**Background**

Car-body shops and machine-tending cells need a heavy-duty six-axis industrial arm. It stands on the floor and carries spot-welding guns and heavy workpieces. The maker builds heavy machinery and has its own machine shop. Its mills cannot bore both ends of a long piece in one set-up, and assembly is by hand, with a press and a crane.

**Goals**

- Payload 205 kg, at a reach of 2.8 m from the first axis to the wrist centre.
- Load moments of 1,263, 1,263 and 625 N m on axes 4, 5 and 6.
- Speeds of 100, 90, 90, 170, 120 and 190°/s, from axis 1 to axis 6, to suit existing cell programs.
- Swing of at least 150° to either side.
- Return to a taught point within 0.1 mm.
- Joint positions kept for a year without mains; each joint can be freed by hand with the drives off.
- 1,500 a year, at a factory cost of at most USD 30,000.

**Constraints**

- Existing floor plates: eight M24 screws on an 800 mm circle, in pairs 15° apart on the diagonals, and two 20 mm guide pins 644 mm apart.
- The base, with its cables unplugged, stays within 1,100 x 800 mm.
- At most 1,500 kg, for the plants' lift trucks; at most 2.0 m high when folded for transport.
- Tool flange to ISO 9409-1, size 160.
- Runs from an existing 400 V drive cabinet, through one power cable and one signal cable.
- IP67, at 5 to 50 °C, among coolant, weld spatter and dust.

# The design

**What the stretched arm asks of its joints**

The payload weighs 2,011 N. A moment of 1,263 N m puts its centre of gravity 0.63 m beyond the wrist centre. At full stretch that is 1.10 + 1.40 + 0.63 = 3.13 m from axis 2, or 6.3 kN m. The arm's own weight adds an estimated 7.5 kN m. Axis 3 sees about 4.1 + 2.3 = 6.4 kN m. These two joints set the layout.

**Links that reach 2.8 m and fold under 2.0 m**

Axis 2 stands 320 mm ahead of axis 1 and 780 mm up. The lower arm is 1,100 mm long. The forearm lies 200 mm above axis 3 and runs 1,385 mm to the wrist centre. With the lower arm at its 85° limit, the reach is 320 + 1,096 + 1,399 = 2,815 mm.

With the lower arm upright, the bracket on the arm housing would stand 2,262 mm high. So axis 2 also leans back, by up to 65°. At 55° back with the forearm level, the height is 1,793 mm.

A parallelogram could keep motor 3 and its reducer at the shoulder. That takes 82 kg off the elbow, or 0.9 kN m of nearly 14. But its bar passes a dead centre, which holds the elbow under 180° of travel. Motor and reducer sit at the elbow, and axis 3 turns 250°.

**Carrying the arm's weight without a bigger motor**

Axis 2 alone would need 13.8 kN m / (265 x 0.85) = 61 N m from its motor without a break, twice what axis 3 needs. A counterweight for 8 kN m at 0.6 m weighs about 1,360 kg, nearly the whole mass limit.

A spring balancer does it instead. Its cylinder swings on trunnions behind the shoulder, and its rod pulls on the lower arm 235 mm from axis 2. Leaning either way draws the rod out. Over 266 mm the force rises from 15 to 36 kN. At 85° forward that gives 36 kN x 0.224 m = 8.1 kN m.

One spring of that force and rate needs 33 mm wire and about 280 mm when solid; only some 245 mm is left at full stroke. Three nested springs fit. The inner one sees 8FD/πd³ = 710 MPa, so all three are shot-peened and preset. Coil curvature makes that 810, swinging from 350 at each full stroke; a fatigue sum is still missing and must precede release.

**Motors and reducers, axis by axis**

Axes 1 to 3 share one 30 N m motor, which keeps purchasing and spares simple. Hollow or solid cycloidal reducers with their own main bearings carry the links directly.

- Axis 1, 187:1: 4.5 kN m rated and 11.2 peak. The stretched, loaded arm reaches full speed in an estimated 0.7 s.
- Axis 2, 265:1: 6.8 kN m rated. In front, the worst place is not full stretch but about 30° forward with the forearm level: 10.1 kN m less 3.4 from the balancer leaves 6.7. Bent over to the rear, 30° back, 10.1 less 2.7 leaves 7.4, which only the peak torque covers. The motor can't hold that for long, so the controller closes the brake of axis 2 whenever the whole loaded arm stands still there: 7.4 kN m / 265 = 28 N m, against the brake's 42. While any other axis moves, this brake stays open: axis 3 alone can put 12.25 kN m on it, and it holds 42 x 265 = 11.1 kN m.
- Axis 3, 250:1: 6.4 kN m rated, all of it needed at full stretch. The controller holds its peak to the reducer's 12.25 kN m.
- Axes 4 and 5, 111:1: 14 N m x 111.3 x 0.94 = 1,465 N m, against 1,263.
- Axis 6, 141:1: 5.7 x 141 x 0.85 = 683 N m, against 625.

**A wrist with its cables inside**

Motors 5 and 6 could sit at the elbow and drive through nested shafts. Those would need bevel gears in the wrist, and add their twist and play to both axes. Placed in the wrist, the two motors weigh 19 kg and cost axis 3 only 0.22 kN m. The forearm stays hollow and takes their cables.

Axes 4 and 5 use the same train of three spur stages, cut in the maker's own shop, which saves two bought reducers. Its wheels and pinions are 16MnCr5: hobbed, case-hardened and ground. The last mesh has module 4 and 60 teeth. The price is play. The three meshes leave about 4 minutes of arc at the joint.

The forearm turns in two tapered roller bearings 370 mm apart. The load and the forearm's weight put about 19 kN on the front one.

**Iron shells and one-clamping seats**

Base, frame, arms and wrist are ductile-iron sand castings. At 1,500 a year a pattern pays, and cores give oil chambers, ribs and cable rooms in one piece. Weldments would need many oil-tight seams by hand. Aluminium, with under half the stiffness, would need deeper sections.

The wrist housing is too long for the mill to bore from both cheeks. Both bearing seats of axis 5 are therefore ground in one clamping. The arm housing's two forearm seats need the same; the model has no alignment tolerance for either pair yet.

The two gear covers are aluminium. Over 415 mm and 40 K, each grows 0.17 mm more than its iron housing. One dowel sits in a reamed hole, the other in a slot that points at it.

Turned parts come from bar or tube, and the connector box, lids and brackets from laser-cut sheet.

**Ends of travel**

A soft steel pin, 45 mm thick, hangs from the frame and meets a lug on the base at about ±170°. The drive's peak puts 11.2 kN m / 0.295 m = 38 kN on it. In a crash the pin folds and is replaced. Axes 2 and 3 have rubber dampers in pockets of iron blocks, and axis 5 has bought polyurethane buffers. Axes 4 and 6 have no hard stops; only the controller limits them.

**Harness, sealing and memory**

Both cabinet cables plug into a gasketed stainless box at the base's rear. The harness rises through a 110 mm tube on axis 1, runs inside the lower arm, loops over the elbow and enters the forearm through a 62 mm sleeve. It ends in four plugs on a bulkhead, which shuts the wrist off. The forearm is an open duct with drain holes.

A 2.6 Ah battery at 0.2 mA keeps the turn counts for 13,000 h. Six sunk keys each release one brake, on a 24 V supply that no stop cuts.

**Building and servicing it**

1. Reducer 1 goes into the frame, and the frame onto the base.
2. The balancer is closed under a press and hung in frame and cradle. Its trunnion caps go on last, because each bearing is pressed on against an anvil at the other end.
3. The lower arm follows, then the arm housing, built on the bench.
4. The wrist, also bench-built, plugs into the harness and bolts on.

Every motor is held by four screws.

**Check against the brief**

- Payload: met by axis 2 as a lasting hold with the forearm stretched out over the rear, where axis 2 needs about 7.4 kN m against 6.8 rated: its brake carries that, at 28 N m of 42. Moves over the rear, even those of the other axes alone, draw on the peak torque of axis 2 and are to be tested, once the cycle's r.m.s. torque is shown to stay under 6.8. In front to be tested; axes 2 and 3 use nearly all their rated torque there, so weights and motor ratings at 50 °C must be settled first; a shortfall calls for larger motors. Axis 3 needs its full 6.4 kN m over the rear too, where its brake must also close: 26 N m of 42.
- Reach: met, 2,815 mm.
- Wrist moments: met by motors 4 and 5, 1,465 N m each, but the strength of their gear teeth is yet to be calculated. Axis 6 has 683 N m, only 9% spare on an assumed efficiency: not shown without its makers' data for 5 and 50 °C.
- Speeds: met at the motors' top speed, 135, 95, 101, 253, 253 and 200°/s; under full load to be tested.
- Swing: met, ±170°.
- Repeatability: missed where the load's moment changes sign on axis 4 or 5. The play of axis 5 alone is 0.24 mm at the flange. Axis 1 has no weight to take up its play: at full reach the pinion's mesh alone gives 0.24 / 180 / 37.34 x 3,015 = 0.11 mm, so the controller must approach from one side. Elsewhere to be tested.
- Memory: met by capacity, about 18 months. Hand release: met.
- Floor plates: met, eight holes on 800 mm in pairs 15° apart, pins 644 mm apart. Tool flange: met, eleven M12 on 160 mm. Cabinet cables: met, one socket each. 400 V supply: open; the buyer must say if the cabinet's drives give 54 A peak each for axes 1 to 3 and 28 A each for axes 4 to 6, and the 2.5 mm² cores need a heat sum for 21 A at 50 °C.
- Base: met, 990 x 724 mm. Folded height: met, 1,793 mm. Mass: met, about 1.3 t.
- IP67 and temperature: to be tested.
- Cost: not costed, and to be priced before release. The shared motor and the sand castings serve it; the change below gives up what the shared gear train saves.

Three weak spots remain. On axes 2 and 3 the damper's screw head stands 5 mm ahead of the iron, so a hard stop may crush it; the screw must move back 7 mm, its collar's half width. The springs would sag if presetting were skipped. A full crash on axis 1 may also mark the mouth of the pin's socket, which is then inspected.

The missed repeatability calls for work that the model below does not yet contain, and that holds up its release. Axes 4 and 5 need cycloidal reducers of 140:1, hollow on axis 4, with at most 1 minute of arc of play: 0.06 mm at the flange from each, 0.08 from both. Even the hollow one, with its extra mesh, gives 14 x 140 x 0.8 = 1,568 N m at up to 201°/s, but they cost two bought reducers and new castings at elbow and wrist, whose weight must still be checked against axis 3, which has no torque to spare.

design.py (build123d, millimetres) builds the pieces and their assembly, and ends with product, the parts list, where each made piece names the folder of its shop programs. Its other words: bodies: what moves as one, the first standing still; joins: how the copies of a body hold; joints: a tree, each at 0 in the pose drawn; loops: pins that close a linkage; couples: gears, screws, belts and cables; springs: their two ends; cables: drawn only; order: each copy with the way it comes from, and how far; show: about six seconds of the product at work; stands: false if it is held, hung or bolted down; mounted: what a wall, door or bench holds; yearly: how many are made in a year; spec: the ratings, loads, sizes and flows of such a product; drives: what moves each axis; tools: tool points with their payload; tolerances: datums, sizes and fits that matter, by piece. Part 1 of 5:

FILE: design.py
import math
from functools import cache
from typing import NamedTuple

from build123d import *


X, Y, Z = Vector(1, 0, 0), Vector(0, 1, 0), Vector(0, 0, 1)
ORIGIN = Vector(0, 0, 0)

# ---------------------------------------------------------------- axes
SHOULDER_AHEAD, SHOULDER_HEIGHT = 320, 780
LOWER_ARM_LENGTH, ELBOW_RISE, FOREARM_LENGTH, FLANGE_REACH = 1100, 200, 1385, 200
LEAN = 55  # of the lower arm, backward


def polar(radius, angle, y=0):
    """A point about a crosswise axis; the angle runs from upright toward the rear."""
    return Vector(radius * math.sin(math.radians(angle)), y, radius * math.cos(math.radians(angle)))


AXIS_2 = Vector(-SHOULDER_AHEAD, 0, SHOULDER_HEIGHT)
AXIS_3 = AXIS_2 + polar(LOWER_ARM_LENGTH, LEAN)
AXIS_4 = AXIS_3 + Z * ELBOW_RISE
AXIS_5 = AXIS_4 - X * FOREARM_LENGTH
TOP_HUB = Z * LOWER_ARM_LENGTH  # axis 3 on the lower arm
TUBE_AXIS = Z * ELBOW_RISE  # axis 4 on the arm housing

# ---------------------------------------------------------------- foundry and machining
STOCK = 3  # on every machined face of a casting
PRINT = 40  # how far a core runs out of its casting
LEAD = 1  # lead-in chamfer
PILOT_PLAY, WIDE_PILOT_PLAY = 0.04, 0.1  # comes off the spigot; wide from 140 mm
BEARING_PRESS, GROUND_PRESS, WIDE_PRESS = 0.02, 0.03, 0.08  # interference of a press fit
PITCH = {3: 0.5, 4: 0.7, 5: 0.8, 6: 1, 8: 1.25, 10: 1.5, 12: 1.75, 16: 2, 24: 3, 25: 1.5, 13.157: 1.337, 20.955: 1.814}
TAP_DRILL = {3: 2.5, 4: 3.3, 5: 4.2, 6: 5, 8: 6.8, 10: 8.5, 12: 10.2, 16: 14, 24: 21, 25: 23.5, 13.157: 11.8, 20.955: 19}
CLEARANCE = {3: 3.4, 4: 4.5, 5: 5.5, 6: 6.6, 8: 9, 10: 11, 12: 13.5, 16: 17.5}
HEAD = {3: 5.5, 4: 7, 5: 8.5, 6: 10, 8: 13, 10: 16, 12: 18, 16: 24}  # ISO 4762
G14, G12 = 13.157, 20.955  # ISO 228 pipe threads G1/4 and G1/2
DRILL_POINT = 118
DOWEL, CRADLE_DOWEL = (10, 24), (20, 40)  # ISO 2338; ISO 8735, hardened
DOWEL_SLOT = 12  # length of a gear cover's second dowel hole
DOWEL_PLAY, DOWEL_ZONE = 0.04, 0.025  # cradle and turning disc slip over their dowels: the holes' size over the pin, and their position
EYE_BOLTS = {12: (30, 20.5), 16: (35, 27)}  # DIN 580: collar and shank


class Seat(NamedTuple):
    """Round milled faces: a ring or disc, from `above` over each point to `depth` under it."""
    name: str
    at: list
    out: Vector
    d: float
    depth: float = 0
    inner: float = 0
    above: float = STOCK + 1
    fit: str = ""  # "bore" or "spigot": finished to size, with a lead-in; "sized": the same without one; "groove": in a bore's wall


class Flat(NamedTuple):
    """An oblong milled face, with the cutter's radius in its corners."""
    name: str
    at: Vector
    out: Vector
    along: Vector
    length: float
    width: float
    cutter: float = 63
    above: float = STOCK + 1
    band: float = 0  # how far the face reaches in from its edge, if the middle is open


class Holes(NamedTuple):
    """Drilled, tapped or reamed holes; `depth` is that of the full size."""
    name: str
    at: list
    out: Vector
    d: float
    depth: float
    kind: str = "drill"
    through: bool = False

    @property
    def drill(self):
        return {"drill": self.d, "tap": TAP_DRILL.get(self.d), "ream": round(self.d - 0.3, 1)}[self.kind]

    @property
    def drilled(self):
        return self.depth + (0 if self.through else {"drill": 0, "tap": math.ceil(2.5 * PITCH.get(self.d, 0)), "ream": 2}[self.kind])


class Screws(NamedTuple):
    """A screwed joint: points on the joint face, the side of the heads, thread, length and clamped thickness."""
    at: list
    out: Vector
    d: int
    length: int
    grip: float

    @property
    def heads(self):
        return [p + self.out * self.grip for p in self.at]

    def tapped(self, name, through=0):
        depth = through or math.ceil(self.length - self.grip + 2 * PITCH[self.d])
        return Holes(name, self.at, self.out, self.d, depth, "tap", bool(through))

    def clear(self, name):
        return Holes(name, self.at, -self.out, CLEARANCE[self.d], self.grip + STOCK, through=True)

    def spot_faces(self, name, above, d=0):
        return Seat(name, self.heads, self.out, d or 2 * self.d, above=above)


def facing(at, out, x=None):
    """The plane through a point that looks along `out`."""
    return Plane(at, x_dir=x or (Y if abs(out.X) > 0.9 else (X - out * out.X).normalized()), z_dir=out)


def circle_of(count, pcd, at, out, first=None):
    """Points evenly round a bolt circle; they straddle the centre lines unless `first` gives an angle."""
    turns = [math.radians((180 / count if first is None else first) + 360 * k / count) for k in range(count)]
    return [facing(at, out).from_local_coords((pcd / 2 * math.cos(a), pcd / 2 * math.sin(a), 0)) for a in turns]


def dowelled(pcd, at, out):
    """A bolt circle that carries torque: the place of its dowel, and those of its eleven screws."""
    places = circle_of(12, pcd, at, out, 45)
    return places[:1], places[1:]


def dowel_holes(name, points, out):
    return Holes(name, points, out, DOWEL[0], DOWEL[1] / 2, "ream")


def dowel_seats(name, points, out, size=DOWEL):
    """Blind dowel holes that are finished in one set-up with the seats that they locate."""
    return Seat(name, points, out, size[0], size[1] / 2 + 0.5, above=1, fit="bore")


def hole_and_slot(points, out, depth=DOWEL[1] / 2, through=False):
    """A gear cover is located by a reamed hole near its bearings, and kept from turning by a slot that points at that hole."""
    far, near = points
    return [Holes("dowel hole", [near], out, DOWEL[0], depth, "ream", through),
            Flat("dowel slot", far - out * (depth + 0.5), out, (near - far).normalized(), DOWEL_SLOT, DOWEL[0], DOWEL[0], depth + 1)]


def eye_bolt_seat(at, d):
    """The thread takes the whole shank of an eye bolt, and its collar bears on a spot face."""
    collar, shank = EYE_BOLTS[d]
    return [Seat("eye bolt face", [at], Z, collar + 9), Holes("eye bolt thread", [at], Z, d, math.ceil(shank + 2 * PITCH[d]), "tap")]


def on_plane(axis, level, points):
    """Points of an outline, set at a level along "X", "Y" or "Z"."""
    return [Vector({"X": (level, u, v), "Y": (u, level, v), "Z": (u, v, level)}[axis]) for u, v in points]


def belt_runs(circles, inset=0):
    """The straight runs of a belt laid anticlockwise round circles (u, v, radius)."""
    runs = []
    for (u0, v0, r0), (u1, v1, r1) in zip(circles, circles[1:] + circles[:1]):
        a = math.atan2(v1 - v0, u1 - u0) - math.acos((r0 - r1) / math.hypot(u1 - u0, v1 - v0))
        normal = Vector(math.cos(a), math.sin(a))
        runs.append((Vector(u0, v0) + normal * (r0 - inset), Vector(u1, v1) + normal * (r1 - inset), a))
    return runs


def belt(circles, inset=0):
    """The outline of that belt."""
    runs, edges = belt_runs(circles, inset), []
    for (u, v, r), (_, end, a0), (start, stop, a1) in zip(circles, runs[-1:] + runs, runs):
        mid = a0 + (a1 - a0) % math.tau / 2
        edges += [Edge.make_three_point_arc(end, Vector(u, v) + Vector(math.cos(mid), math.sin(mid)) * (r - inset), start), Edge.make_line(start, stop)]
    return Face(Wire(edges))


def along_rim(circles, inset, count, first=0.0):
    """Evenly spaced points along a belt outline, in whole millimetres, counted from the first circle's far side."""
    rim = belt(circles, inset).outer_wire()
    start = rim.edges()[0].length / 2 / rim.length
    return [(round(p.X), round(p.Y)) for p in (rim.position_at((start + (k + first) / count) % 1) for k in range(count))]


def outline(corners, inset=0):
    """A polygon of anticlockwise corners (u, v) or (u, v, radius), with its sides moved in by `inset`."""
    points, bends = [Vector(*c[:2]) for c in corners], []
    for before, here, after, corner in zip(points[-1:] + points, points, points[1:] + points[:1], corners):
        a, b = (before - here).normalized(), (after - here).normalized()
        half, convex = math.radians(a.get_angle(b)) / 2, math.copysign(1, b.cross(a).Z)
        inward = (a + b).normalized()
        here = here + inward * (convex * inset / math.sin(half))
        r = max(corner[2] - convex * inset, 3 if inset else 0) if len(corner) > 2 else 0
        bends.append((here + a * (r / math.tan(half)), here + inward * (r / math.sin(half) - r), here + b * (r / math.tan(half)), r))
    edges = []
    for (start, mid, end, r), following in zip(bends, bends[1:] + bends[:1]):
        edges += [Edge.make_three_point_arc(start, mid, end)] if r else []
        edges += [Edge.make_line(end, following[0])] if (end - following[0]).length > 1e-6 else []
    return Face(Wire(edges))


def oblong(u0, u1, v0, v1, r=0):
    return [(u, v, r) if r else (u, v) for u, v in ((u0, v0), (u1, v0), (u1, v1), (u0, v1))]


def sector(centre, inner, outer, first, last, r):
    """Part of a ring about a crosswise axis, between two angles, with rounded corners."""
    at = lambda radius, angle: Vector((p := centre + polar(radius, angle)).X, p.Z)
    arc = lambda radius, start, end: Edge.make_three_point_arc(at(radius, start), at(radius, (start + end) / 2), at(radius, end))
    face = Face(Wire([arc(inner, first, last), Edge.make_line(at(inner, last), at(outer, last)), arc(outer, last, first),
                      Edge.make_line(at(outer, first), at(inner, first))]))
    return face.fillet_2d(r, face.vertices())


def swung(corners, angle, about=(0, 0)):
    """Corners turned anticlockwise about the origin, then moved to `about`."""
    c, s = math.cos(math.radians(angle)), math.sin(math.radians(angle))
    return [(about[0] + u * c - v * s, about[1] + u * s + v * c, *rest) for u, v, *rest in corners]


def laid(face, axis, level):
    """An outline in (y, z), (x, z) or (x, y), set at a level along its axis."""
    return {"X": Plane.YZ.offset(level), "Y": Plane.XZ.offset(-level), "Z": Plane.XY.offset(level)}[axis].location * face


def pad(face, axis, start, end, draft=0, edge=0, mode=Mode.ADD):
    """Extrudes an outline from one level to another, with draft and a rounded far edge."""
    way = {"X": X, "Y": Y, "Z": Z}[axis] * (end - start)
    base = laid(face, axis, start)
    base = base if base.normal_at().dot(way) > 0 else -base
    block = Solid.extrude_taper(base, way, draft) if draft else Solid.extrude(base, way)
    if edge:
        block = block.fillet(edge, block.faces().sort_by(Axis(ORIGIN, way))[-1].edges())
    return add(block, mode=mode)


def blend(axis, sections, ruled=False, mode=Mode.ADD, edge=0):
    """Lofts through (level, outline) sections along an axis, with the first section's edge rounded."""
    body = Solid.make_loft([laid(face, axis, level).outer_wire() for level, face in sections], ruled)
    if edge:
        body = body.fillet(edge, body.faces().sort_by_distance(laid(sections[0][1], axis, sections[0][0]).center())[0].edges())
    return add(body, mode=mode)


def revolved(profile, at=ORIGIN, out=Z):
    """A solid of revolution from a profile of (radius, height) or (radius, height, corner radius)."""
    return Solid.revolve(laid(outline(profile), "Y", 0), 360, Axis.Z).moved(facing(at, out).location)


def turn(profile, at=ORIGIN, out=Z, mode=Mode.ADD):
    return add(revolved(profile, at, out), mode=mode)


def run_in(radius):
    """Fillets the corner that the last feature made with the piece."""
    fillet(edges(Select.NEW), radius)


def rod_of(d, start, end, bore=0):
    return oblong(bore / 2, d / 2, min(start, end), max(start, end))


def boss(d, at, out, height, sunk=6):
    """A round drafted boss with a broken edge."""
    turn([(0, -sunk), (d / 2 + 0.12 * (height + sunk), -sunk), (d / 2, height, 2), (0, height)], at, out)


def eye_bolt_boss(at, d, height):
    boss(EYE_BOLTS[d][0] + 3, at - Z * height, Z, height + STOCK)


def cutters(cut):
    """The solids that one machining feature takes away."""
    if isinstance(cut, Flat):
        face = outline(oblong(-cut.length / 2, cut.length / 2, -cut.width / 2, cut.width / 2, cut.cutter / 2))
        return [Solid.extrude(facing(cut.at, cut.out, cut.along).location * face, cut.out * cut.above)]
    r = cut.d / 2
    if isinstance(cut, Seat):
        r0 = cut.inner / 2
        wall = [(r, -LEAD), (r + LEAD, 0), (r + LEAD, cut.above)] if cut.fit == "bore" else [(r, cut.above)]
        core = [(r0 - LEAD, cut.above), (r0 - LEAD, 0), (r0, -LEAD)] if cut.fit == "spigot" else [(r0, cut.above)]
        profile = [(r0, -cut.depth), (r, -cut.depth), *wall, *core]
    elif cut.through:
        profile = rod_of(cut.d, -cut.depth, STOCK)
    else:
        small = cut.drill / 2
        step = [(small, -cut.depth)] if cut.kind != "drill" else []
        tip = cut.drilled + small / math.tan(math.radians(DRILL_POINT / 2))
        profile = [(0, -tip), *([(small, -cut.drilled)] if step else []), *step, (r, -cut.depth), (r, STOCK), (0, STOCK)]
    return [revolved(profile, p, cut.out) for p in cut.at]


def machine(cuts):
    """Takes the listed features out of the piece that is being built: faces first, then holes."""
    for cut in cuts:
        if not isinstance(cut, Holes):
            add(cutters(cut), mode=Mode.SUBTRACT)
    if holes := [solid for cut in cuts if isinstance(cut, Holes) for solid in cutters(cut)]:
        add(holes, mode=Mode.SUBTRACT)


def machined(skin, room, cuts):
    """A casting: its outer body, less its cores, less what is cut."""
    with BuildPart() as casting:
        add(skin)
        if room:
            add(room, mode=Mode.SUBTRACT)
        machine(cuts)
    return casting.part


# ---------------------------------------------------------------- bought drives
class Motor(NamedTuple):
    """A brushless servo motor with brake and resolver; its pinion is pressed into the hollow shaft end."""
    square: int
    flange: int
    length: int
    pilot: int
    pcd: int
    screw: int
    screw_length: int
    socket: int
    leads: int  # level at which the cables enter the connection box
    kg: float
    rated: float
    peak: float
    name: str

    def screws(self, at, out):
        return Screws(circle_of(4, self.pcd, at, out), out, self.screw, self.screw_length, self.flange)

    def seat(self, name, at, out, above=STOCK + 1):
        return [Flat(f"{name} face", at, out, facing(at, out).x_dir, self.square + 8, self.square + 8, above=above, band=0.35 * self.square),
                Seat(f"{name} pilot", [at], out, self.pilot, PILOT_LENGTH + 2, self.pilot - 50, fit="bore")]


PILOT_LENGTH, SHAFT_STUB, SOCKET_DEPTH = 6, 12, 36
# Ratings and shaft sizes of the motors. They are wound for their top speed: no axis raises more than 340 V
LARGE_MOTOR = Motor(176, 20, 285, 115, 200, 12, 35, 24, 252, 27, 30, 75,
                    "AC servo motor 400 V 6.3 kW at 2000 rpm, top speed 4200 rpm, 30/75 Nm, 1.4 Nm/A, with 24 V brake 42 Nm, resolver, PTC and O-ring")
MEDIUM_MOTOR = Motor(130, 14, 235, 95, 145, 8, 30, 20, 207, 12, 14, 35,
                     "AC servo motor 400 V 2.9 kW at 2000 rpm, top speed 4700 rpm, 14/35 Nm, 1.25 Nm/A, with 24 V brake 20 Nm, resolver, PTC and O-ring")
SMALL_MOTOR = Motor(110, 13, 195, 80, 125, 8, 25, 14, 170, 7, 5.7, 16,
                    "AC servo motor 400 V 1.2 kW at 2000 rpm, top speed 4700 rpm, 5.7/16 Nm, 1.25 Nm/A, with 24 V brake 9 Nm, resolver, PTC, O-ring "
                    "and angled M17 plugs")


class Reducer(NamedTuple):
    """A two-stage cycloidal reducer with its own main bearings. Rings are (diameter, height over the flange's joint face)."""
    at: Vector
    out: Vector
    flange: tuple
    pilot: tuple
    rear: tuple
    body: tuple
    carrier: tuple
    spigot: int
    bore: int
    case_bolts: tuple  # count, circle, thread, length
    carrier_bolts: tuple  # count, circle, thread, length, grip
    ratio: float
    kg: float
    name: str
    dowel: bool = False  # in the carrier's bolt circle

    @property
    def output(self):
        return self.at + self.out * self.carrier[1]

    @property
    def case_screws(self):
        count, pcd, d, length = self.case_bolts
        return Screws(circle_of(count, pcd, self.at, self.out), self.out, d, length, self.flange[1])

    def carrier_screws(self, at=None, out=None):
        count, pcd, d, length, grip = self.carrier_bolts
        at, out = at or self.output, out or self.out
        return Screws(dowelled(pcd, at, out)[1] if self.dowel else circle_of(count, pcd, at, out), out, d, length, grip)

    def seat(self, name, above=STOCK + 1):
        return [Seat(f"{name} face", [self.at], self.out, self.flange[0] + 20, 0, self.pilot[0] - 20, above),
                Seat(f"{name} pilot", [self.at], self.out, self.pilot[0], 2 - self.pilot[1], self.pilot[0] - 50, fit="bore"),
                self.case_screws.tapped(f"{name} screws")]


SPIGOT_LENGTH = 5
# Ratios, pilots and screw circles of the reducers
REDUCER_1 = Reducer(Z * 280, -Z, (490, 30), (410, -18), (396, -60), (420, 58), (400, 65), 280, 126, (24, 452, 12, 50), (18, 340, 16, 50, 25), 37.34, 90,
                    "hollow cycloidal reducer size 500, 37.34:1, with centre gear")
REDUCER_2 = Reducer(AXIS_2 + Y * 35, Y, (416, 27), (350, -18), (336, -50), (364, 85), (356, 115), 200, 53, (32, 386, 12, 50), (18, 264, 16, 55, 28), 265, 85,
                    "cycloidal reducer size 700, 265:1, with input gear")
REDUCER_3 = Reducer(Y * 112, Y, (360, 23), (300, -13), (240, -40), (312, 50), (304, 66), 170, 43, (24, 334, 10, 40), (16, 224, 12, 45, 25), 250, 55,
                    "cycloidal reducer size 500, 250:1, with input gear")
REDUCER_6 = Reducer(Z * -120, -Z, (186, 20), (148, -9), (140, -20), (150, 42), (128, 52), 40, 23, (16, 168, 8, 35), (11, 72, 10, 25, 9), 141, 9,
                    "cycloidal reducer size 80, 141:1, with input gear", dowel=True)


class Bearing(NamedTuple):
    """A rolling bearing, on an m5 journal in an N7 seat."""
    bore: int
    outside: int
    width: int
    name: str

    @property
    def press(self):
        return BEARING_PRESS * (2 if self.bore >= 100 else 1)

    @property
    def journal(self):
        return self.bore + self.press

    @property
    def seat(self):
        return self.outside - self.press


# Bearing sizes
FRONT_BEARING = Bearing(140, 190, 32, "tapered roller bearing 32928")
REAR_BEARING = Bearing(130, 180, 32, "tapered roller bearing 32926")
TILT_BEARING = Bearing(110, 150, 20, "sealed and greased angular contact ball bearing S71922")
GEAR_BEARING = Bearing(25, 47, 15, "tapered roller bearing 32005")
TRUNNION_BEARING = Bearing(50, 90, 20, "deep groove ball bearing 6210")
EAR_BEARING = Bearing(40, 80, 28, "sealed spherical roller bearing BS2-2208")
GEAR_CUP = (11.5, 37.4, 16)  # the cup of a 32005: width, bore at its back, angle of its race
SHIM = 1  # each pair of tapered or angular bearings is preloaded by a shim ring, picked in steps of 0.05
# Radial lip seals to DIN 3760: shaft, bore, width
CENTRE_SEAL, TUBE_SEAL, SLEEVE_SEAL, TILT_SEAL, TRUNNION_SEAL = (120, 150, 12), (160, 190, 13), (70, 90, 10), (105, 125, 10), (60, 75, 8)
SEAL_LEAD = (2, 4.5)  # the cone that leads a lip onto its track: deep, long


class Gear(NamedTuple):
    """A spur gear with 20 degree involute teeth, each thinner by `backlash`."""
    module: float
    teeth: int
    backlash: float
    shift: float = 0

    @property
    def pitch(self):
        return self.module * self.teeth / 2

    @property
    def tip(self):
        return self.pitch + self.module * (1 + self.shift)

    @property
    def root(self):
        return self.pitch - self.module * (1.25 - self.shift)


SWING_PINION, CENTRE_GEAR = Gear(3, 24, 0.12), Gear(3, 120, 0.12)
# Axes 4 and 5 share one train of three stages, 111:1, on fixed centres. Each mesh has the backlash that its bores, run-out and warming need:
# together four minutes of arc at the joint
MOTOR_PINION, FIRST_WHEEL = Gear(1.5, 17, 0.07), Gear(1.5, 92, 0.07)
SECOND_PINION, SECOND_WHEEL = Gear(2.5, 14, 0.05, 0.3), Gear(2.5, 72, 0.05, -0.3)
THIRD_PINION, OUTPUT_WHEEL = Gear(4, 15, 0.05, 0.3), Gear(4, 60, 0.05, -0.3)
STAGES = ((OUTPUT_WHEEL, THIRD_PINION), (SECOND_WHEEL, SECOND_PINION), (FIRST_WHEEL, MOTOR_PINION))
# Levels in the train, measured like the wrist from its middle plane; its shafts stand between the levels of their bearings
TRAIN_MOTOR, TRAIN_FLOOR, TRAIN_BEARINGS, TRAIN_TOP = 85, 118, 119, 191
OUTPUT_FACE, SECOND_FACE, FIRST_FACE, FIRST_HUB = (121, 165), (167, 189), (121, 139), 152
SPACER, KEY = 2, (8, 7, 22)  # DIN 988 shim ring; DIN 6885 key
# The third pinion's teeth run on, turned down, as a spline that the second wheel is pressed onto: bore, tips, interference of a tooth
SPLINE_BORE, SPLINE_TIPS, SPLINE_PRESS = 56, 63, 0.02
SPLINE_PILOT = (66, 8)  # ground on the teeth's tips next to the pinion; it centres the wheel: diameter, length
GEAR_BOSS, COVER_PRESS = 70, 0.05  # a bearing's cup is this tight in an aluminium cover, and so stays tight in warm oil
ELBOW_TRAIN = 84  # the levels' shift along the arm housing


def train_centres(*headings):
    """Output, slow shaft, fast shaft and motor, each a centre distance on from the last."""
    centres = [(0.0, 0.0)]
    for (wheel, pinion), heading in zip(STAGES, headings):
        centres.append(swung([(wheel.pitch + pinion.pitch, 0)], heading, centres[-1])[0])
    return centres


ELBOW_HEADINGS, WRIST_HEADINGS = (211, 187, 70), (0, 0, 0)
ELBOW_CENTRES = [(y, z + ELBOW_RISE) for y, z in train_centres(*ELBOW_HEADINGS)]
WRIST_CENTRES = train_centres(*WRIST_HEADINGS)
ELBOW_POCKETS, WRIST_POCKETS = ELBOW_CENTRES[1:3], WRIST_CENTRES[1:3]


# ================================================================ base
BASE_TOP, FOOT_HEIGHT, BASE_WALL = REDUCER_1.output.Z, 44, 12
BASE_SCREWS = REDUCER_1.carrier_screws()
BASE_CEILING = BASE_TOP - BASE_SCREWS.grip
BASE_QUARTER = [(346, 150, 80), (368, 210, 30), (368, 302, 24), (302, 362, 24), (210, 362, 30), (150, 342, 80)]
BASE_PLAN = [*BASE_QUARTER, *[(-x, y, r) for x, y, r in BASE_QUARTER[::-1]], *[(-x, -y, r) for x, y, r in BASE_QUARTER],
             *[(x, -y, r) for x, y, r in BASE_QUARTER[::-1]]]
BASE_DOME = [(492, FOOT_HEIGHT - 6), (438, FOOT_HEIGHT + 6, 12), (368, 136, 28), (270, 166, 16), (250, BASE_TOP + STOCK, 5)]
# Inside of the dome
BASE_VAULT = [(425, 46, 12), (361, 125, 20), (260, 156, 20), (241, 203, 10), (198, 203, 5), (193, BASE_CEILING - STOCK, 3),
              (147, BASE_CEILING - STOCK, 3), (143, 196, 4), (76, 196, 4), (73, 183, 3)]
FOOT_POCKET = [(356, -84, 26), (560, -150, 10), (560, 150, 10), (356, 84, 26)]
FOOT_ANGLES, BLOCK_STEP, BLOCKS_A_SIDE = (45, 135, 225, 315), 11.25, 12
BLOCK_ANGLES, BLOCK_TOP, BLOCK_PCD = [180 + side * k * BLOCK_STEP for k in range(1, BLOCKS_A_SIDE + 1) for side in (-1, 1)], 192, 590
BLOCK_THREADS = [p for angle in BLOCK_ANGLES for p in circle_of(1, BLOCK_PCD, Z * BLOCK_TOP, Z, angle)]
ANCHOR_CIRCLE, ANCHOR_HOLE, ANCHOR_SPREAD = 800, 30, 7.5  # for eight M24 floor screws
ANCHORS = [p for a in FOOT_ANGLES for side in (-1, 1) for p in circle_of(1, ANCHOR_CIRCLE, Z * FOOT_HEIGHT, Z, a + side * ANCHOR_SPREAD)]
FOOT_THREADS = [p for pcd in (856, 904) for p in circle_of(len(FOOT_ANGLES), pcd, Z * FOOT_HEIGHT, Z)]  # for transport brackets
GUIDE_PIN, GUIDE_PIN_AT = 20, 322
STOP_RADIUS_1, STOP_LUG_HALF, STOP_LUG_TOP, STOP_PLINTH = 295, 26, 268, 198
FRONT_RECESS = [(50, oblong(-400, -320, -40, 40, 12)), (175, oblong(-400, -290, -44, 44, 12))]
NECK_END, NECK_HALF, NECK_TOP, CABLE_WINDOW = 400, 190, 176, oblong(-110, 110, 50, 140, 20)
NECK_CEILING, CENTRE_TUBE = NECK_TOP - BASE_WALL - 2, CENTRE_SEAL[0]
BOX_SHEET = 2.5
BOX_SCREWS = Screws(on_plane("X", NECK_END, [(y, z) for y in (-165, 165) for z in (70, 135)]), X, 8, 16, BOX_SHEET)
BLANKING_PAD = 334
BLANKING_SCREWS = [Screws([out * BLANKING_PAD + Z * 166], out, 16, 20, 0) for out in (-Y, -X)]
MARK_SHEET, MARK_PITCH = 3, 20


def mark_screws(at, out, along):
    return Screws([at + along * side * MARK_PITCH / 2 for side in (-1, 1)], out, 5, 12, MARK_SHEET)


BASE_MARK = (Vector(381, 0, 292), Z, Y)
BASE_CUTS = [
    Flat("soles", X * 20, -Z, X, 790, 740, band=170),
    Holes("front guide pin", [X * -GUIDE_PIN_AT], -Z, GUIDE_PIN, 16, "ream"),
    Flat("rear guide slot", Vector(GUIDE_PIN_AT, 0, 16), -Z, X, GUIDE_PIN + 8, GUIDE_PIN, GUIDE_PIN, 17),
    Seat("screw seats", [Z * BASE_CEILING], -Z, 410, 0, 270),
    Seat("reducer face", [Z * BASE_TOP], Z, 520, 0, 260),
    Seat("reducer pilot", [Z * BASE_TOP], Z, REDUCER_1.spigot, SPIGOT_LENGTH + 1, 90, fit="bore"),
    Seat("tube seat", [Z * (BASE_TOP - SPIGOT_LENGTH - 1)], Z, CENTRE_TUBE, 28, 70, 1, "bore"),
    Seat("mark pad", [BASE_MARK[0]], Z, 70),
    Seat("block tops", BLOCK_THREADS, Z, 68),
    Holes("threads for extra stops", BLOCK_THREADS, Z, 12, 16, "tap"),
    Holes("foot threads", FOOT_THREADS, Z, 12, 20, "tap"),
    BASE_SCREWS.clear("reducer screws"),
    mark_screws(*BASE_MARK).tapped("mark screws"),
    BOX_SCREWS.tapped("box screws", 19),
    *[screw.tapped("blanking screw") for screw in BLANKING_SCREWS],
]


@cache
def base_skin():
    with BuildPart() as skin:
        turn([(0, -STOCK), (BASE_DOME[0][0], -STOCK), *BASE_DOME, (0, BASE_TOP + STOCK)])
        pad(outline(BASE_PLAN), "Z", -STOCK, 230, 2, mode=Mode.INTERSECT)
        run_in(8)
        for angle in FOOT_ANGLES:
            blend("Z", [(FOOT_HEIGHT, outline(swung(FOOT_POCKET, angle))), (150, outline(swung(FOOT_POCKET, angle), -10))], True, Mode.SUBTRACT, 8)
        # the ring of blocks; stops that narrow the range of axis 1 are screwed onto their tops
        block = Solid.make_loft([laid(outline(oblong(250, end, -half, half, 5)), "Z", z).outer_wire()
                                 for z, end, half in ((136, 336, 17), (BLOCK_TOP + STOCK, 312, 12))], True)
        add([block.rotate(Axis.Z, angle) for angle in BLOCK_ANGLES])
        blend("Z", [(z, outline(plan)) for z, plan in FRONT_RECESS], True, Mode.SUBTRACT, 6)
        for angle, foot in ((0, 130), (-90, 46)):
            pad(outline(swung(oblong(-20, 20, -BLANKING_PAD, -280, 6), angle)), "Z", foot, 184, 0, 3)
        pad(outline(oblong(250, NECK_END + 8, -NECK_HALF, NECK_HALF, 18)), "Z", -STOCK, NECK_TOP, 2, 10)
        run_in(10)
        # the stop of axis 1 stands on a plinth, and a web ties it to the post of the sync plate
        pad(outline(oblong(240, NECK_END - 4, -84, 84, 24)), "Z", 160, STOP_PLINTH, 20, 8)
        pad(outline(oblong(STOP_RADIUS_1 - 26, STOP_RADIUS_1 + 38, -STOP_LUG_HALF, STOP_LUG_HALF, 8)), "Z", STOP_PLINTH - 8, STOP_LUG_TOP, 1.2, 6)
        run_in(6)
        pad(outline(oblong(360, NECK_END + 1, -24, 24, 9)), "Z", 165, BASE_MARK[0].Z + STOCK, 2)
        pad(outline(oblong(315, 372, -21, 21)), "Z", 165, 246, 2)
    return skin.part


@cache
def base_room():
    with BuildPart() as room:
        turn([(0, -PRINT), (BASE_VAULT[0][0] + 3, -PRINT), *BASE_VAULT, (0, BASE_VAULT[-1][1])])
        pad(outline(oblong(-335, 335, -331, 331, 40)), "Z", -PRINT, 210, 2, mode=Mode.INTERSECT)
        for angle in FOOT_ANGLES:
            pad(outline(swung(FOOT_POCKET, angle), -BASE_WALL - 6), "Z", -PRINT, 190, mode=Mode.SUBTRACT)
        blend("Z", [(-PRINT, outline(oblong(-400, -316, -38, 38, 12), -BASE_WALL - 4)), (176, outline(FRONT_RECESS[1][1], -BASE_WALL))], True, Mode.SUBTRACT)
        pad(outline(oblong(270, NECK_END - BASE_WALL, -NECK_HALF + 14, NECK_HALF - 14, 16)), "Z", -PRINT, NECK_CEILING, 1.5, 8)
        pad(outline(oblong(GUIDE_PIN_AT - 26, NECK_END, -20, 20, 18)), "Z", -PRINT, 26, mode=Mode.SUBTRACT)
        turn(rod_of(CENTRE_TUBE - 2 * STOCK, 150, BASE_TOP + PRINT))
        pad(outline(CABLE_WINDOW), "X", 340, NECK_END + 1)
        pad(outline(oblong(NECK_END, NECK_END + PRINT, -NECK_HALF - 20, NECK_HALF + 20)), "Z", -PRINT, 310)
        for side in (-1, 1):  # the sides are arched between the feet
            pad(outline([(-215, -PRINT), (215, -PRINT), (205, -STOCK), (150, 14, 60), (-150, 14, 60), (-205, -STOCK)]), "Y", side * 280, side * 385)
        for anchor in ANCHORS:
            turn(rod_of(ANCHOR_HOLE, -FOOT_HEIGHT - PRINT, 20), anchor)
    return room.part


def make_base():
    return machined(base_skin(), base_room(), BASE_CUTS)


# ================================================================ balancer geometry
TRUNNION, BALANCER_Y = Vector(350, 0, 650), 205
EAR_RADIUS, EAR_ANGLE = 235, 98  # on the far side of the lower arm
EAR_PIN = AXIS_2 + polar(EAR_RADIUS, EAR_ANGLE + LEAN)
EAR_REACH = (TRUNNION - EAR_PIN).length
BALANCER_TILT = math.degrees(math.asin((TRUNNION.Z - EAR_PIN.Z) / EAR_REACH))
POST_INSIDE, POST_OUTSIDE, TRUNNION_SHOULDER = 188, 240, 205  # from the balancer's middle plane
CAP_FLANGE, CAP_PCD = 6, 112
TRUNNION_FLOAT = {-1: 0, 1: 1}  # the bearing in the frame's post locates the balancer; that in the cradle slides this far either way


def cap_face(side):
    return TRUNNION + Y * (BALANCER_Y + side * (POST_OUTSIDE + TRUNNION_FLOAT[side]))


def cap_screws(side):
    return Screws(circle_of(4, CAP_PCD, cap_face(side), Y * side), Y * side, 6, 16, CAP_FLANGE)


def trunnion_seat(side):
    """The bearing seat in the frame's post (-1) or in the cradle (1)."""
    at, out, play = cap_face(side), Y * side, TRUNNION_FLOAT[side]
    depth = POST_OUTSIDE - TRUNNION_SHOULDER + 2 * play
    return [Seat("cap face", [at], out, 150, 0, 50),
            Seat("bearing seat", [at], out, TRUNNION_BEARING.outside + BEARING_PRESS if play else TRUNNION_BEARING.seat, depth, 60, fit="bore"),
            Seat("bearing relief", [at - out * depth], out, 80, 2, 50, 1),
            Seat("seal seat", [at - out * (depth + 2)], out, TRUNNION_SEAL[1], 18, 50, 1, "bore"),
            cap_screws(side).tapped("cap screws")]


def trunnion_boss(side):
    top = POST_OUTSIDE + TRUNNION_FLOAT[side] + STOCK
    turn([(0, POST_INSIDE), (72, POST_INSIDE, 4), (70, top), (0, top)], TRUNNION + Y * BALANCER_Y, Y * side)


def trunnion_core(side):
    seal, bearing, step = TRUNNION_SEAL[1] / 2 - STOCK, TRUNNION_BEARING.outside / 2 - STOCK, TRUNNION_SHOULDER + STOCK
    turn([(0, POST_INSIDE - 30), (seal, POST_INSIDE - 30), (seal, step), (bearing, step), (bearing, POST_OUTSIDE + PRINT), (0, POST_OUTSIDE + PRINT)],
         TRUNNION + Y * BALANCER_Y, Y * side)


# ================================================================ frame
TURNTABLE, FRAME_FOOT, DECK, CHAMBER_TOP, CHEEK_BACK, CUP_RIM, FRAME_WALL = 262, REDUCER_1.at.Z, 404, 390, 25, -100, 13
MOTOR_1 = Vector(*swung([(SWING_PINION.pitch + CENTRE_GEAR.pitch, 0)], -40)[0], 430)
MOTOR_2 = AXIS_2 - Y * 65
SHOULDER = (AXIS_2.X, AXIS_2.Z)
CHEEK_RING, CHEEK_FEET = 216, [(-252, 402, 52), (-138, 402, 48)]
BOARD_FACE = -240
BOARD_BOX = [(-330, 440, 30), (-296, 378, 30), (-135, 342, 40), (-94, 378, 20), (-94, 636, 16), (-306, 636, 16), (-324, 530, 200)]
BOARD_ROOM = [(-302, 410, 16), (-114, 410, 16), (-114, 616, 12), (-288, 616, 12), (-302, 540, 60)]
COVER_SHEET, GASKET_SHEET, GASKET = 4, 2, 1.6  # a gasket is drawn as cut, in the gap that it is squeezed to
BOARD_COVER_SCREWS = Screws(on_plane("Y", BOARD_FACE, [(-293, 625), (-200, 626), (-106, 625), (-104, 500), (-108, 386), (-200, 372), (-287, 391), (-314, 500)]),
                            -Y, 6, 16, COVER_SHEET + GASKET)
STOP_PIN = Vector(-STOP_RADIUS_1, 0, 335)
STOP_SHANK, STOP_SHANK_LENGTH, STOP_GROOVE, SET_SCREW = 45, 76, (41, 40, 50), (8, 20)
STOP_TIP, STOP_BOSS = (41, -130), (STOP_PIN.X + 38, 47, 430)  # its end tapers, so that the lug's top meets it; rear, half width and top of its boss
STOP_SET_SCREW = STOP_PIN + Vector(-STOP_GROOVE[0] / 2 - SET_SCREW[1], 0, sum(STOP_GROOVE[1:]) / 2)
STOP_RADIUS_2, FRAME_LUGS = 245, (75.5, -122.5)
# Axes 2 and 3 are at zero when a 10 mm pin passes a hole in each of their two links: radius, angle
ZERO_PIN, ZERO_2, ZERO_3 = 10, (226, -13.5), (226, 166)
FRAME_TOP, LUG_FACE = 238, REDUCER_2.at.Y - 3
FRAME_EYE = AXIS_2 + Vector(0, 11, FRAME_TOP + 2)
LIFTING_SCREW = Screws([FRAME_EYE], Z, *BLANKING_SCREWS[0][2:])  # an eye bolt takes its place
FORK_THREADS = on_plane("Y", BOARD_FACE, [(-32, 392), (48, 392)])  # with four in the cradle, they take the pockets for a fork-lift truck
CRADLE_JOINT, CRADLE_FOOT, CRADLE_PITCH = Vector(160, 270, 355), 56, (75, 54)
CRADLE_SCREWS = Screws([CRADLE_JOINT + X * k * CRADLE_PITCH[0] + Z * side * CRADLE_PITCH[1] / 2 for k in (-1, 0, 1) for side in (-1, 1)], Y, 16, 80, CRADLE_FOOT)
CRADLE_DOWELS = [CRADLE_JOINT + X * side * CRADLE_PITCH[0] for side in (-1, 1)]  # they carry the balancer's pull in shear
CRADLE_PAD = (CRADLE_JOINT.X - 110, CRADLE_JOINT.X + 110, CRADLE_JOINT.Z - 48, CRADLE_JOINT.Z + 48)
# The outrigger that the cradle is bolted to, and the pocket in its underside
OUTRIGGER = [(-40, 200, 10), (230, 20, 10), (CRADLE_PAD[1] + 2, 200, 60), (CRADLE_PAD[1] + 2, CRADLE_JOINT.Y + STOCK, 7), (CRADLE_PAD[0] - 6, CRADLE_JOINT.Y + STOCK, 20)]
OUTRIGGER_POCKET = [(160, 230, 6), (236, 140, 6), (254, 200, 40), (254, 230, 10)]
SEAL_FACE, CENTRE_BOSS, CENTRE_CORE = CHAMBER_TOP + STOCK, DECK + 12, 132
FRAME_MARK = (Vector(322, 0, 314), -Z, Y)
FRAME_BRACKET = Vector(-100, 150, DECK + 4)
BRACKET_SHEET, BRACKET_PITCH = 3, 30
CABLE_HOLES, CABLE_HOLE = on_plane("X", -90, [(-30, 520), (-30, 480)]), 25
FRAME_DRAINS, DRAIN = [(-362, 540), (-50, 450)], 24  # they let water out of the pockets


def bracket_screws(at, out, along):
    return Screws([at + along * side * BRACKET_PITCH / 2 for side in (-1, 1)], out, 6, 12, BRACKET_SHEET)


def plug_port(name, points, out, thread, depth, above=STOCK + 1):
    return [Seat(f"{name} seat", points, out, round(thread) + 11, above=above), Holes(name, points, out, thread, depth, "tap", True)]


def stop_lug(centre, radius, angle, back, root, top):
    """The lug that a damper meets, with a gusset on the side `back`."""
    plan = lambda reach: outline(swung(oblong(*sorted((-back * 22, back * reach)), radius - 23, radius + 32, 8), -angle, centre))
    blend("Y", [(top, plan(22)), (root, plan(64))], True, edge=5)


SWING_DRAIN, SWING_LEVEL, SWING_FILL = Vector(0, -252, 303), Vector(120, -234, 384), Vector(10, 120, DECK + 2)
SHOULDER_PLUGS = [MOTOR_2 + polar(142, angle, -7) for angle in (-42, 205)]
FRAME_CUTS = [
    *REDUCER_1.seat("reducer 1"),
    Seat("stop pin face", [STOP_PIN], -Z, 60),
    Seat("stop pin seat", [STOP_PIN], -Z, STOP_SHANK, STOP_SHANK_LENGTH + 1, 20, 1, "bore"),
    Seat("seal face", [Z * SEAL_FACE], -Z, 172, 0, 110),
    Seat("seal seat", [Z * SEAL_FACE], -Z, CENTRE_SEAL[1], CENTRE_SEAL[2], 100, fit="bore"),
    Seat("mark pad", [FRAME_MARK[0]], -Z, 72),
    mark_screws(*FRAME_MARK).tapped("mark screws"),
    *LARGE_MOTOR.seat("motor 1", MOTOR_1, Z, 7),
    LARGE_MOTOR.screws(MOTOR_1, Z).tapped("motor 1 screws"),
    *plug_port("axis 1 filler", [SWING_FILL], Z, G12, 18),
    bracket_screws(FRAME_BRACKET, Z, Y).tapped("bracket screws"),
    *REDUCER_2.seat("reducer 2", 10),
    Flat("cradle face", CRADLE_JOINT, Y, X, 290, 150),
    CRADLE_SCREWS.tapped("cradle screws"),
    Holes("cradle dowels", CRADLE_DOWELS, Y, CRADLE_DOWEL[0], CRADLE_DOWEL[1] / 2, "ream"),
    *LARGE_MOTOR.seat("motor 2", MOTOR_2, -Y, 7),
    LARGE_MOTOR.screws(MOTOR_2, -Y).tapped("motor 2 screws"),
    *plug_port("axis 2 plugs", SHOULDER_PLUGS, -Y, G12, FRAME_WALL + 9),
    *plug_port("axis 1 drain", [SWING_DRAIN], -Y, G12, 52, 10),
    *plug_port("axis 1 level", [SWING_LEVEL], -Y, G12, 22),
    Seat("fork pocket seats", FORK_THREADS, -Y, 44, above=18),
    Holes("fork pocket screws", FORK_THREADS, -Y, 16, 24, "tap"),
    *eye_bolt_seat(FRAME_EYE, LIFTING_SCREW.d),
    Holes("zero pin", [AXIS_2 + polar(*ZERO_2, LUG_FACE)], Y, ZERO_PIN, 44, "ream", True),
    Flat("board cover face", Vector(-215, BOARD_FACE, 492), -Y, Z, 320, 256, above=10, band=90),
    BOARD_COVER_SCREWS.tapped("board cover screws"),
    *trunnion_seat(-1),
    Holes("stop pin set screw", [STOP_SET_SCREW], -X, *SET_SCREW, "tap", True),
    Holes("cable holes", CABLE_HOLES, X, CABLE_HOLE, 26, through=True),
]
# Pockets between the ribs: outline in (x, z), from y, to y, radius at the floor
FRAME_POCKETS = [
    ([(-286, 410, 14), (-104, 410, 14), (-122, 664, 9), (-196, 598, 90), (-250, 572, 90), (-286, 566, 14)], CUP_RIM + 26,
     CHEEK_BACK, 8),  # behind the boards
    ([(-285, 411, 14), (-115, 411, 14), (-115, 604, 10), (-196, 604, 20), (-250, 578, 90), (-285, 572, 14)], CUP_RIM - 80, CUP_RIM + 40, 0),
    ([(-472, 632, 6), (-322, 420, 6), (-318, 570, 10), (-400, 582, 120)], CUP_RIM + 14, CHEEK_BACK, 5),  # in front of them
    ([(-466, 622, 7), (-332, 452, 7), (-330, 574, 10), (-400, 588, 120)], BOARD_FACE - 30, CUP_RIM + 30, 0),
    ([(-86, 408, 10), (36, 408, 7), (-86, 668, 7)], BOARD_FACE - 30, CUP_RIM + 16, 5),  # to their rear
]
# The post that carries the balancer, in sections: level, x0, x1, y0, y1
POST_ROWS = [(352, 95, 290, -33, 25), (390, 108, 294, -31, 21), (460, 144, 308, -29, 17), (540, 204, 340, -27, 13), (600, 256, 378, -26, 12), (650, 290, 410, -25, 11)]
# Ribs in the oil chamber tie its roof to its flange behind post and outrigger: angle and half width. Their inner radius, and the roof's level under the post
CHAMBER_RIBS, RIB_RADIUS, POST_ROOF = ((0, 36), (36, 20), (68, 30)), 207, 381

@cache
def frame_skin():
    seat = REDUCER_2.at.Y + STOCK
    with BuildPart() as skin:
        # turntable
        turn([(0, FRAME_FOOT - STOCK), (248, FRAME_FOOT - STOCK), (249, 326, 8), (TURNTABLE, 336, 8), (TURNTABLE - 1, 368, 16), (212, DECK, 40), (0, DECK)])
        turn([(0, DECK - 4), (86, DECK - 4), (82, CENTRE_BOSS, 4), (0, CENTRE_BOSS)])
        run_in(6)
        # the balancer's post and the cradle's outrigger grow out of its rim
        blend("Z", [(z, outline(oblong(*sides, 15))) for z, *sides in POST_ROWS], edge=8)
        run_in(14)
        pad(outline(OUTRIGGER), "Z", CRADLE_PAD[2], DECK)
        fillet(edges(Select.NEW).group_by(Axis.Z)[0], 10)
        # cheek, with the ring for reducer 2 and the cup round motor 2
        cheek = [(seat, CHEEK_RING - 1), (0, CHEEK_RING), (-16, CHEEK_RING - 1), (-30, 203), (CUP_RIM + 12, 196)]
        blend("Y", [(y, belt([(*SHOULDER, r), *CHEEK_FEET])) for y, r in cheek], True)
        turn([(0, 40), (195, 40), (192, -CUP_RIM, 10), (0, -CUP_RIM)], AXIS_2, -Y)
        # buttress and board box on the motor side
        buttress = outline([(-508, 668, 14), (-312, 388, 30), (-100, 380, 20), (74, 386, 14), (-136, 800, 14)])
        blend("Y", [(-69, buttress), (-76, buttress),
                    (BOARD_FACE + 10, outline([(-342, 452, 14), (-304, 392, 30), (-100, 372, 20), (62, 372, 12), (14, 462, 14)]))], True)
        pad(outline([(-502, 660), (-316, 394), (-302, 404), (-488, 670)]), "Y", -80, 10)
        pad(outline([(-318, 430, 20), (-300, 396, 20), (-100, 396, 12), (-100, 630, 16), (-302, 630, 16), (-316, 540, 60)]), "Y", -60, BOARD_FACE + 10)
        pad(outline(BOARD_BOX), "Y", BOARD_FACE + 22, BOARD_FACE - STOCK, 2)
        # apron under the lower arm's hub
        blend("Z", [(372, outline([(-272, 10, 7), (-246, 10, 7), (-158, 156, 7), (-180, 170, 7)])),
                    (500, outline([(-396, 10, 7), (-372, 10, 7), (-334, 140, 7), (-356, 146, 7)])),
                    (632, outline([(-518, 10, 7), (-494, 10, 7), (-494, 92, 7), (-516, 92, 7)]))])
        for angle, back in zip(FRAME_LUGS, (1, -1)):
            stop_lug(SHOULDER, STOP_RADIUS_2, angle, back, LUG_FACE - 4, 129)
            foot = [(-56, 190), (96, 170), (70, STOP_RADIUS_2 + 38, 10), (-28, STOP_RADIUS_2 + 38, 10)]
            pad(outline(swung([(back * u, *rest) for u, *rest in foot[::back]], -angle, SHOULDER)), "Y", LUG_FACE, -10, 0, 4)
        pad(outline(swung([(-85, 186), (55, 186), (38, FRAME_TOP, 12), (-66, FRAME_TOP, 12)], 0, SHOULDER)), "Y", LUG_FACE, -10, 0, 4)  # lifting lug
        eye_bolt_boss(FRAME_EYE, LIFTING_SCREW.d, 2)
        # motor 1 pad, stop pin boss, sync lug
        pad(outline(swung(oblong(-92, 92, -92, 92, 32), 0, (MOTOR_1.X, MOTOR_1.Y))), "Z", MOTOR_1.Z + STOCK, 323, 2, 14)
        pad(outline(oblong(STOP_SET_SCREW.X, -230, -STOP_BOSS[1], STOP_BOSS[1], 22)), "Z", STOP_PIN.Z - STOCK, STOP_BOSS[2], 0, 10)
        pad(outline([(245, 345), (300, FRAME_MARK[0].Z - STOCK), (340, FRAME_MARK[0].Z - STOCK), (340, 388, 14), (230, 388)]), "Y", -18, 18)
        trunnion_boss(-1)
        boss(36, SWING_DRAIN + Y * 4, -Y, 4 + STOCK)
        boss(36, SWING_LEVEL + Y * 4, -Y, 4 + STOCK, 12)
        for at in FORK_THREADS:
            boss(36, at + Y * 10, -Y, 10 + STOCK, 30)
        boss(36, SWING_FILL - Z * 2, Z, 2 + STOCK)
        boss(72, FRAME_BRACKET - Z * 4, Z, 4, 12)
    return skin.part


@cache
def frame_room():
    bore = LARGE_MOTOR.pilot / 2 - STOCK
    with BuildPart() as room:
        # oil chamber of axis 1
        pilot = REDUCER_1.pilot[0] / 2 - STOCK
        turn([(0, FRAME_FOOT - PRINT), (pilot, FRAME_FOOT - PRINT), (pilot, 317, 3), (236, 320, 8), (248, 345, 8), (247, 362, 8),
              (208, CHAMBER_TOP, 28), (CENTRE_CORE / 2, CHAMBER_TOP), (CENTRE_CORE / 2, CENTRE_BOSS + PRINT), (0, CENTRE_BOSS + PRINT)])
        for angle, half in CHAMBER_RIBS:
            pad(outline(swung(oblong(RIB_RADIUS, 300, -half, half, 14), angle)), "Z", 300, 400, mode=Mode.SUBTRACT)
        pad(outline(oblong(90, 300, -56, 50, 40)), "Z", 400, POST_ROOF, 20, 3, Mode.SUBTRACT)
        pad(outline(OUTRIGGER_POCKET), "Z", FRAME_FOOT, CHAMBER_TOP, 0, 5)
        pad(outline(swung(oblong(-78, 78, -78, 78, 30), 0, (MOTOR_1.X, MOTOR_1.Y))), "Z", 336, 395, 0, 8)
        turn(rod_of(2 * bore, -50, PRINT), MOTOR_1)
        turn(rod_of(56, -24, 0), FRAME_BRACKET, Z, Mode.SUBTRACT)
        for at in FORK_THREADS:
            turn([(0, 0), (17, 0), (15, 42, 4), (0, 42)], at, Y, Mode.SUBTRACT)
        # oil chamber of axis 2, and the cup
        pilot, wall = REDUCER_2.pilot[0] / 2 - STOCK, MOTOR_2.Y + FRAME_WALL
        turn([(0, -152), (180, -152), (176, MOTOR_2.Y - STOCK, 12), (bore, MOTOR_2.Y - STOCK), (bore, wall), (186, wall, 10),
              (190, -4, 8), (pilot, 0, 3), (pilot, 80), (0, 80)], AXIS_2, Y)
        for at in LARGE_MOTOR.screws(MOTOR_2, -Y).at:
            turn([(0, FRAME_WALL - 2), (17, FRAME_WALL - 2), (14, 38, 4), (0, 38)], at, Y, Mode.SUBTRACT)
        for at in SHOULDER_PLUGS:
            turn([(0, -6), (21, -6), (19, STOCK, 2), (0, STOCK)], at, -Y, Mode.SUBTRACT)
        # board room and the pockets between the ribs
        pad(outline(BOARD_ROOM), "Y", BOARD_FACE - PRINT, CUP_RIM - 64, 0, 6)
        for corners, start, end, edge in FRAME_POCKETS:
            pad(outline(corners), "Y", start, end, 0, edge)
        pad(outline(oblong(STOP_SET_SCREW.X + 2, STOP_BOSS[0], 4 - STOP_BOSS[1], STOP_BOSS[1], 22)), "Z", DECK, STOP_BOSS[2] - 2, 0, 8, Mode.SUBTRACT)
        turn(rod_of(STOP_SHANK - 2 * STOCK, -PRINT, STOP_SHANK_LENGTH + 4), STOP_PIN)
        for (x, z), start in zip(FRAME_DRAINS, (0, -100)):
            turn(rod_of(DRAIN, start, start + 45), Vector(x, 0, z), Y)
        trunnion_core(-1)
    return room.part


def make_frame():
    return machined(frame_skin(), frame_room(), FRAME_CUTS)


# ================================================================ cradle
# Its strut sweeps up round the balancer's belly: level, x0, x1, y0, y1. The pull twists it, so it is a closed box up to the fork pocket's threads
CRADLE_ROWS = [(330, 56, 264, 274, 324), (392, 60, 286, 276, 348), (436, 88, 308, 294, 382), (492, 140, 342, 342, 418), (565, 220, 388, 389, 438), (648, 284, 416, 398, 440)]
CRADLE_BOX = [(406, 78, 270, 293, 330), (436, 102, 291, 308, 364), (470, 133, 314, 337, 391), (504, 167, 337, 365, 409)]
CRADLE_CORE_HOLES, CRADLE_CORE_HOLE = [Vector(130, 310, 420), Vector(250, 354, 474)], 28  # in its inner wall
CRADLE_THREADS = on_plane("Y", cap_face(1).Y, swung(oblong(-22, 22, -22, 22), 0, (272, 552)))
CRADLE_CUTS = [
    Flat("foot", CRADLE_JOINT, -Y, X, 290, 150),
    CRADLE_SCREWS.clear("screw holes"),
    dowel_seats("dowel seats", CRADLE_DOWELS, -Y, (CRADLE_DOWEL[0] + DOWEL_PLAY, CRADLE_DOWEL[1])),
    CRADLE_SCREWS.spot_faces("screw seats", 40),
    Seat("fork pocket seats", CRADLE_THREADS, Y, 42),
    Holes("fork pocket screws", CRADLE_THREADS, Y, 16, 24, "tap"),
    *trunnion_seat(1),
]


@cache
def cradle_skin():
    with BuildPart() as skin:
        pad(outline(oblong(*CRADLE_PAD, 22)), "Y", CRADLE_JOINT.Y - STOCK, CRADLE_JOINT.Y + CRADLE_FOOT + 2, 2, 6)
        blend("Z", [(z, outline(oblong(*sides, 9))) for z, *sides in CRADLE_ROWS])
        trunnion_boss(1)
        run_in(5)
        for at in CRADLE_THREADS:
            boss(32, at - Y * 10, Y, 10 + STOCK, 16)
    return skin.part


@cache
def cradle_room():
    with BuildPart() as room:
        blend("Z", [(z, outline(oblong(*sides, 8))) for z, *sides in CRADLE_BOX])
        for at in CRADLE_CORE_HOLES:
            turn(rod_of(CRADLE_CORE_HOLE, 0, 2 * PRINT), at + Y * 10, -Y)
        trunnion_core(1)
    return room.part


def make_cradle():
    return machined(cradle_skin(), cradle_room(), CRADLE_CUTS)


# ================================================================ lower arm: origin on axis 2, Z along the arm
ARM_INNER, ARM_PARTING, ARM_OUTER, ARM_WALL = 190, 205, 365, 13
LOW_HUB, HIGH_HUB, LOW_WELL, HIGH_WELL = 188, 170, 160, 143  # radii
HUB_HOLE = 80
ARM_FRONT = [(-240, 130), (-260, 300), (-236, 480), (-192, 660), (-166, 830), (-162, 970)]
ARM_REAR = [(158, 960), (146, 800), (130, 620), (113, 440), (104, 290)]
ARM_CROWN = [(-230, 236), (0, 308), (205, ARM_OUTER + 2), (900, ARM_OUTER + 2), (1100, 326), (1320, 272)]  # z, y
LOW_FACE, HIGH_FACE = Y * (REDUCER_2.at.Y + REDUCER_2.carrier[1]), TOP_HUB + REDUCER_3.output
LOW_SCREWS, HIGH_SCREWS = REDUCER_2.carrier_screws(LOW_FACE), REDUCER_3.carrier_screws(HIGH_FACE)
FORK, FORK_GAP = polar(EAR_RADIUS, EAR_ANGLE), (BALANCER_Y - 30, BALANCER_Y + 30)
FORK_SLOT = [(-90, -130), (80, -130), (80, 130), (-57, 130), (-57, -52)]  # from the pin; its floor falls away under the rod, for axis 2 on its front stop
FORK_FACE, EAR_SHAFT_STEP, EAR_SHAFT_PCD = 262, 48, 64
EAR_SHAFT_SCREWS = Screws(circle_of(3, EAR_SHAFT_PCD, FORK + Y * FORK_FACE, Y), Y, 6, 16, 8)
ARM_WINDOWS, ARM_WINDOW = [(-38, 496), (-21, 725)], (70, 50)
STOP_RADIUS_3, DAMPER = 222, (15, 44, 30)  # from its screw to its face, across, high; its round back lies in a pocket of the stop block
STOP_BLOCKS = [(Y * 135, STOP_RADIUS_2, (-27, 0)), (TOP_HUB + Y * (ARM_INNER - 4), STOP_RADIUS_3, (176.5, 197.5))]  # centre, radius, angles of the dampers
# Each damper's seat, and the way that it faces
DAMPER_SEATS = [(centre + polar(radius, a), polar(1, a + side * 90)) for centre, radius, angles in STOP_BLOCKS for a, side in zip(angles, (-1, 1))]
COLLAR_SLEEVE = (9, 6, 14, 1)  # sleeve and its length, collar and its thickness: it takes the screw's force off the rubber
COLLAR_GRIP = COLLAR_SLEEVE[1] + COLLAR_SLEEVE[3]
DAMPER_SCREWS = Screws([p for p, _ in DAMPER_SEATS], -Y, 6, 16, COLLAR_GRIP)
INNER_BOSSES = on_plane("Y", ARM_INNER - 6, [(-70, 425), (-68, 570), (62, 567), (40, 390)])
OUTER_BOSSES = on_plane("Y", ARM_OUTER + 6, [(-90, 640), (30, 600), (-20, 402)])
# Two clamps hold the harness under the outer wall: middle and slant of each
ARM_CLAMPS, CLAMP_SPAN, CLAMP_EYE, BUNDLE = [(Vector(x, ARM_OUTER - ARM_WALL, z), polar(1, 90 - slant)) for x, z, slant in ((-84, 258, 12), (-15, 850, 0))], 90, 34, 40
CLAMP_SCREWS = Screws([at + along * side * CLAMP_SPAN / 2 for at, along in ARM_CLAMPS for side in (-1, 1)], Y, 6, 30, ARM_WALL + 6)
CLAMP_RIBS = [[(p.X + u, p.Z + v, 4) for u, v in ((-8, 0), (8, 0), (8, 28), (36, 28), (36, 42), (-8, 42))] for p in CLAMP_SCREWS.at[2:]]
BUMPER, BUMPER_DRAFT = (56, 36, 14), 2
BUMPER_SCREW = Screws([Vector(-178, 250, 802)], (-X).rotate(Axis.Z, -BUMPER_DRAFT), 6, 16, COLLAR_GRIP)
LOWER_ARM_CUTS = [
    Seat("reducer 2 face", [LOW_FACE], -Y, 390, 0, 170),
    Seat("reducer 2 pilot", [LOW_FACE], -Y, REDUCER_2.spigot, SPIGOT_LENGTH + 1, 150, fit="bore"),
    Seat("reducer 3 face", [HIGH_FACE], -Y, 350, 0, 140),
    Seat("reducer 3 pilot", [HIGH_FACE], -Y, REDUCER_3.spigot, SPIGOT_LENGTH + 1, 120, fit="bore"),
    Seat("damper pockets", DAMPER_SCREWS.at, -Y, DAMPER[1], above=DAMPER[2] + 1),
    Seat("damper seats", [p + ahead * 14 for p, ahead in DAMPER_SEATS], -Y, 52),
    LOW_SCREWS.clear("reducer 2 screws"),
    HIGH_SCREWS.clear("reducer 3 screws"),
    DAMPER_SCREWS.tapped("damper screws"),
    Holes("zero pin, axis 2", [polar(*ZERO_2, STOP_BLOCKS[0][0].Y - DAMPER[2])], -Y, ZERO_PIN, 20, "ream"),
    Holes("zero pin, axis 3", [TOP_HUB + polar(*ZERO_3, ARM_INNER)], -Y, ZERO_PIN, ARM_WALL + 2, "ream", True),
    Holes("dress pack holes, inside", INNER_BOSSES, -Y, 8, 9, "tap"),
    Seat("reducer 2 screw seats", [LOW_FACE + Y * LOW_SCREWS.grip], Y, 296, 0, 188),
    Seat("reducer 3 screw seats", [HIGH_FACE + Y * HIGH_SCREWS.grip], Y, 254, 0, 158),
    Seat("ear shaft face", [FORK + Y * FORK_FACE], Y, 84),
    Seat("ear shaft, outer seat", [FORK + Y * FORK_FACE], Y, EAR_SHAFT_STEP, 32, fit="bore"),
    Seat("ear shaft, inner seat", [FORK + Y * FORK_GAP[0]], Y, EAR_SHAFT_STEP, 30, above=1, fit="sized"),
    EAR_SHAFT_SCREWS.tapped("ear shaft screws"),
    Holes("threads for dress packs and eye bolts", OUTER_BOSSES, Y, 12, ARM_WALL + 7, "tap", True),
    Holes("clamp screws", CLAMP_SCREWS.heads, Y, CLEARANCE[CLAMP_SCREWS.d], CLAMP_SCREWS.grip + 1, through=True),
    BUMPER_SCREW.tapped("bumper screw"),
]


def arm_outline(side, low, high):
    """The arm seen along its axes, with its flanks moved in by `side` and its hubs at these radii."""
    ease = (0.7, 1, 1, 1, 1, 0.6)
    front = [Vector(x + side * e, z) for (x, z), e in zip(ARM_FRONT, ease)]
    rear = [Vector(x - side * e, z) for (x, z), e in zip(ARM_REAR, (0.6, 1, 1, 0.9, 0.6))]
    on = lambda centre, r, a: Vector(r * math.cos(math.radians(a)), centre + r * math.sin(math.radians(a)))
    way = lambda a: Vector(math.sin(math.radians(a)), -math.cos(math.radians(a)))
    top = LOWER_ARM_LENGTH
    return Face(Wire([
        Edge.make_spline([on(0, low, 208), *front, on(top, high, 176)], [way(208), way(176)]),
        Edge.make_three_point_arc(on(top, high, 176), on(top, high, 90), on(top, high, -6)),
        Edge.make_spline([on(top, high, -6), *rear, on(0, low, 32)], [way(-6), way(32)]),
        Edge.make_three_point_arc(on(0, low, 32), on(0, low, -60), on(0, low, 208))]))


def crown(lower=0):
    """What is taken off the arm's outer face toward both hubs."""
    line = [(y - lower, z, 300) for z, y in ARM_CROWN[1:-1]]
    return outline([(ARM_CROWN[0][1] - lower, ARM_CROWN[0][0]), (450, ARM_CROWN[0][0]), (450, ARM_CROWN[-1][0]),
                    (ARM_CROWN[-1][1] - lower, ARM_CROWN[-1][0]), *line[::-1]])
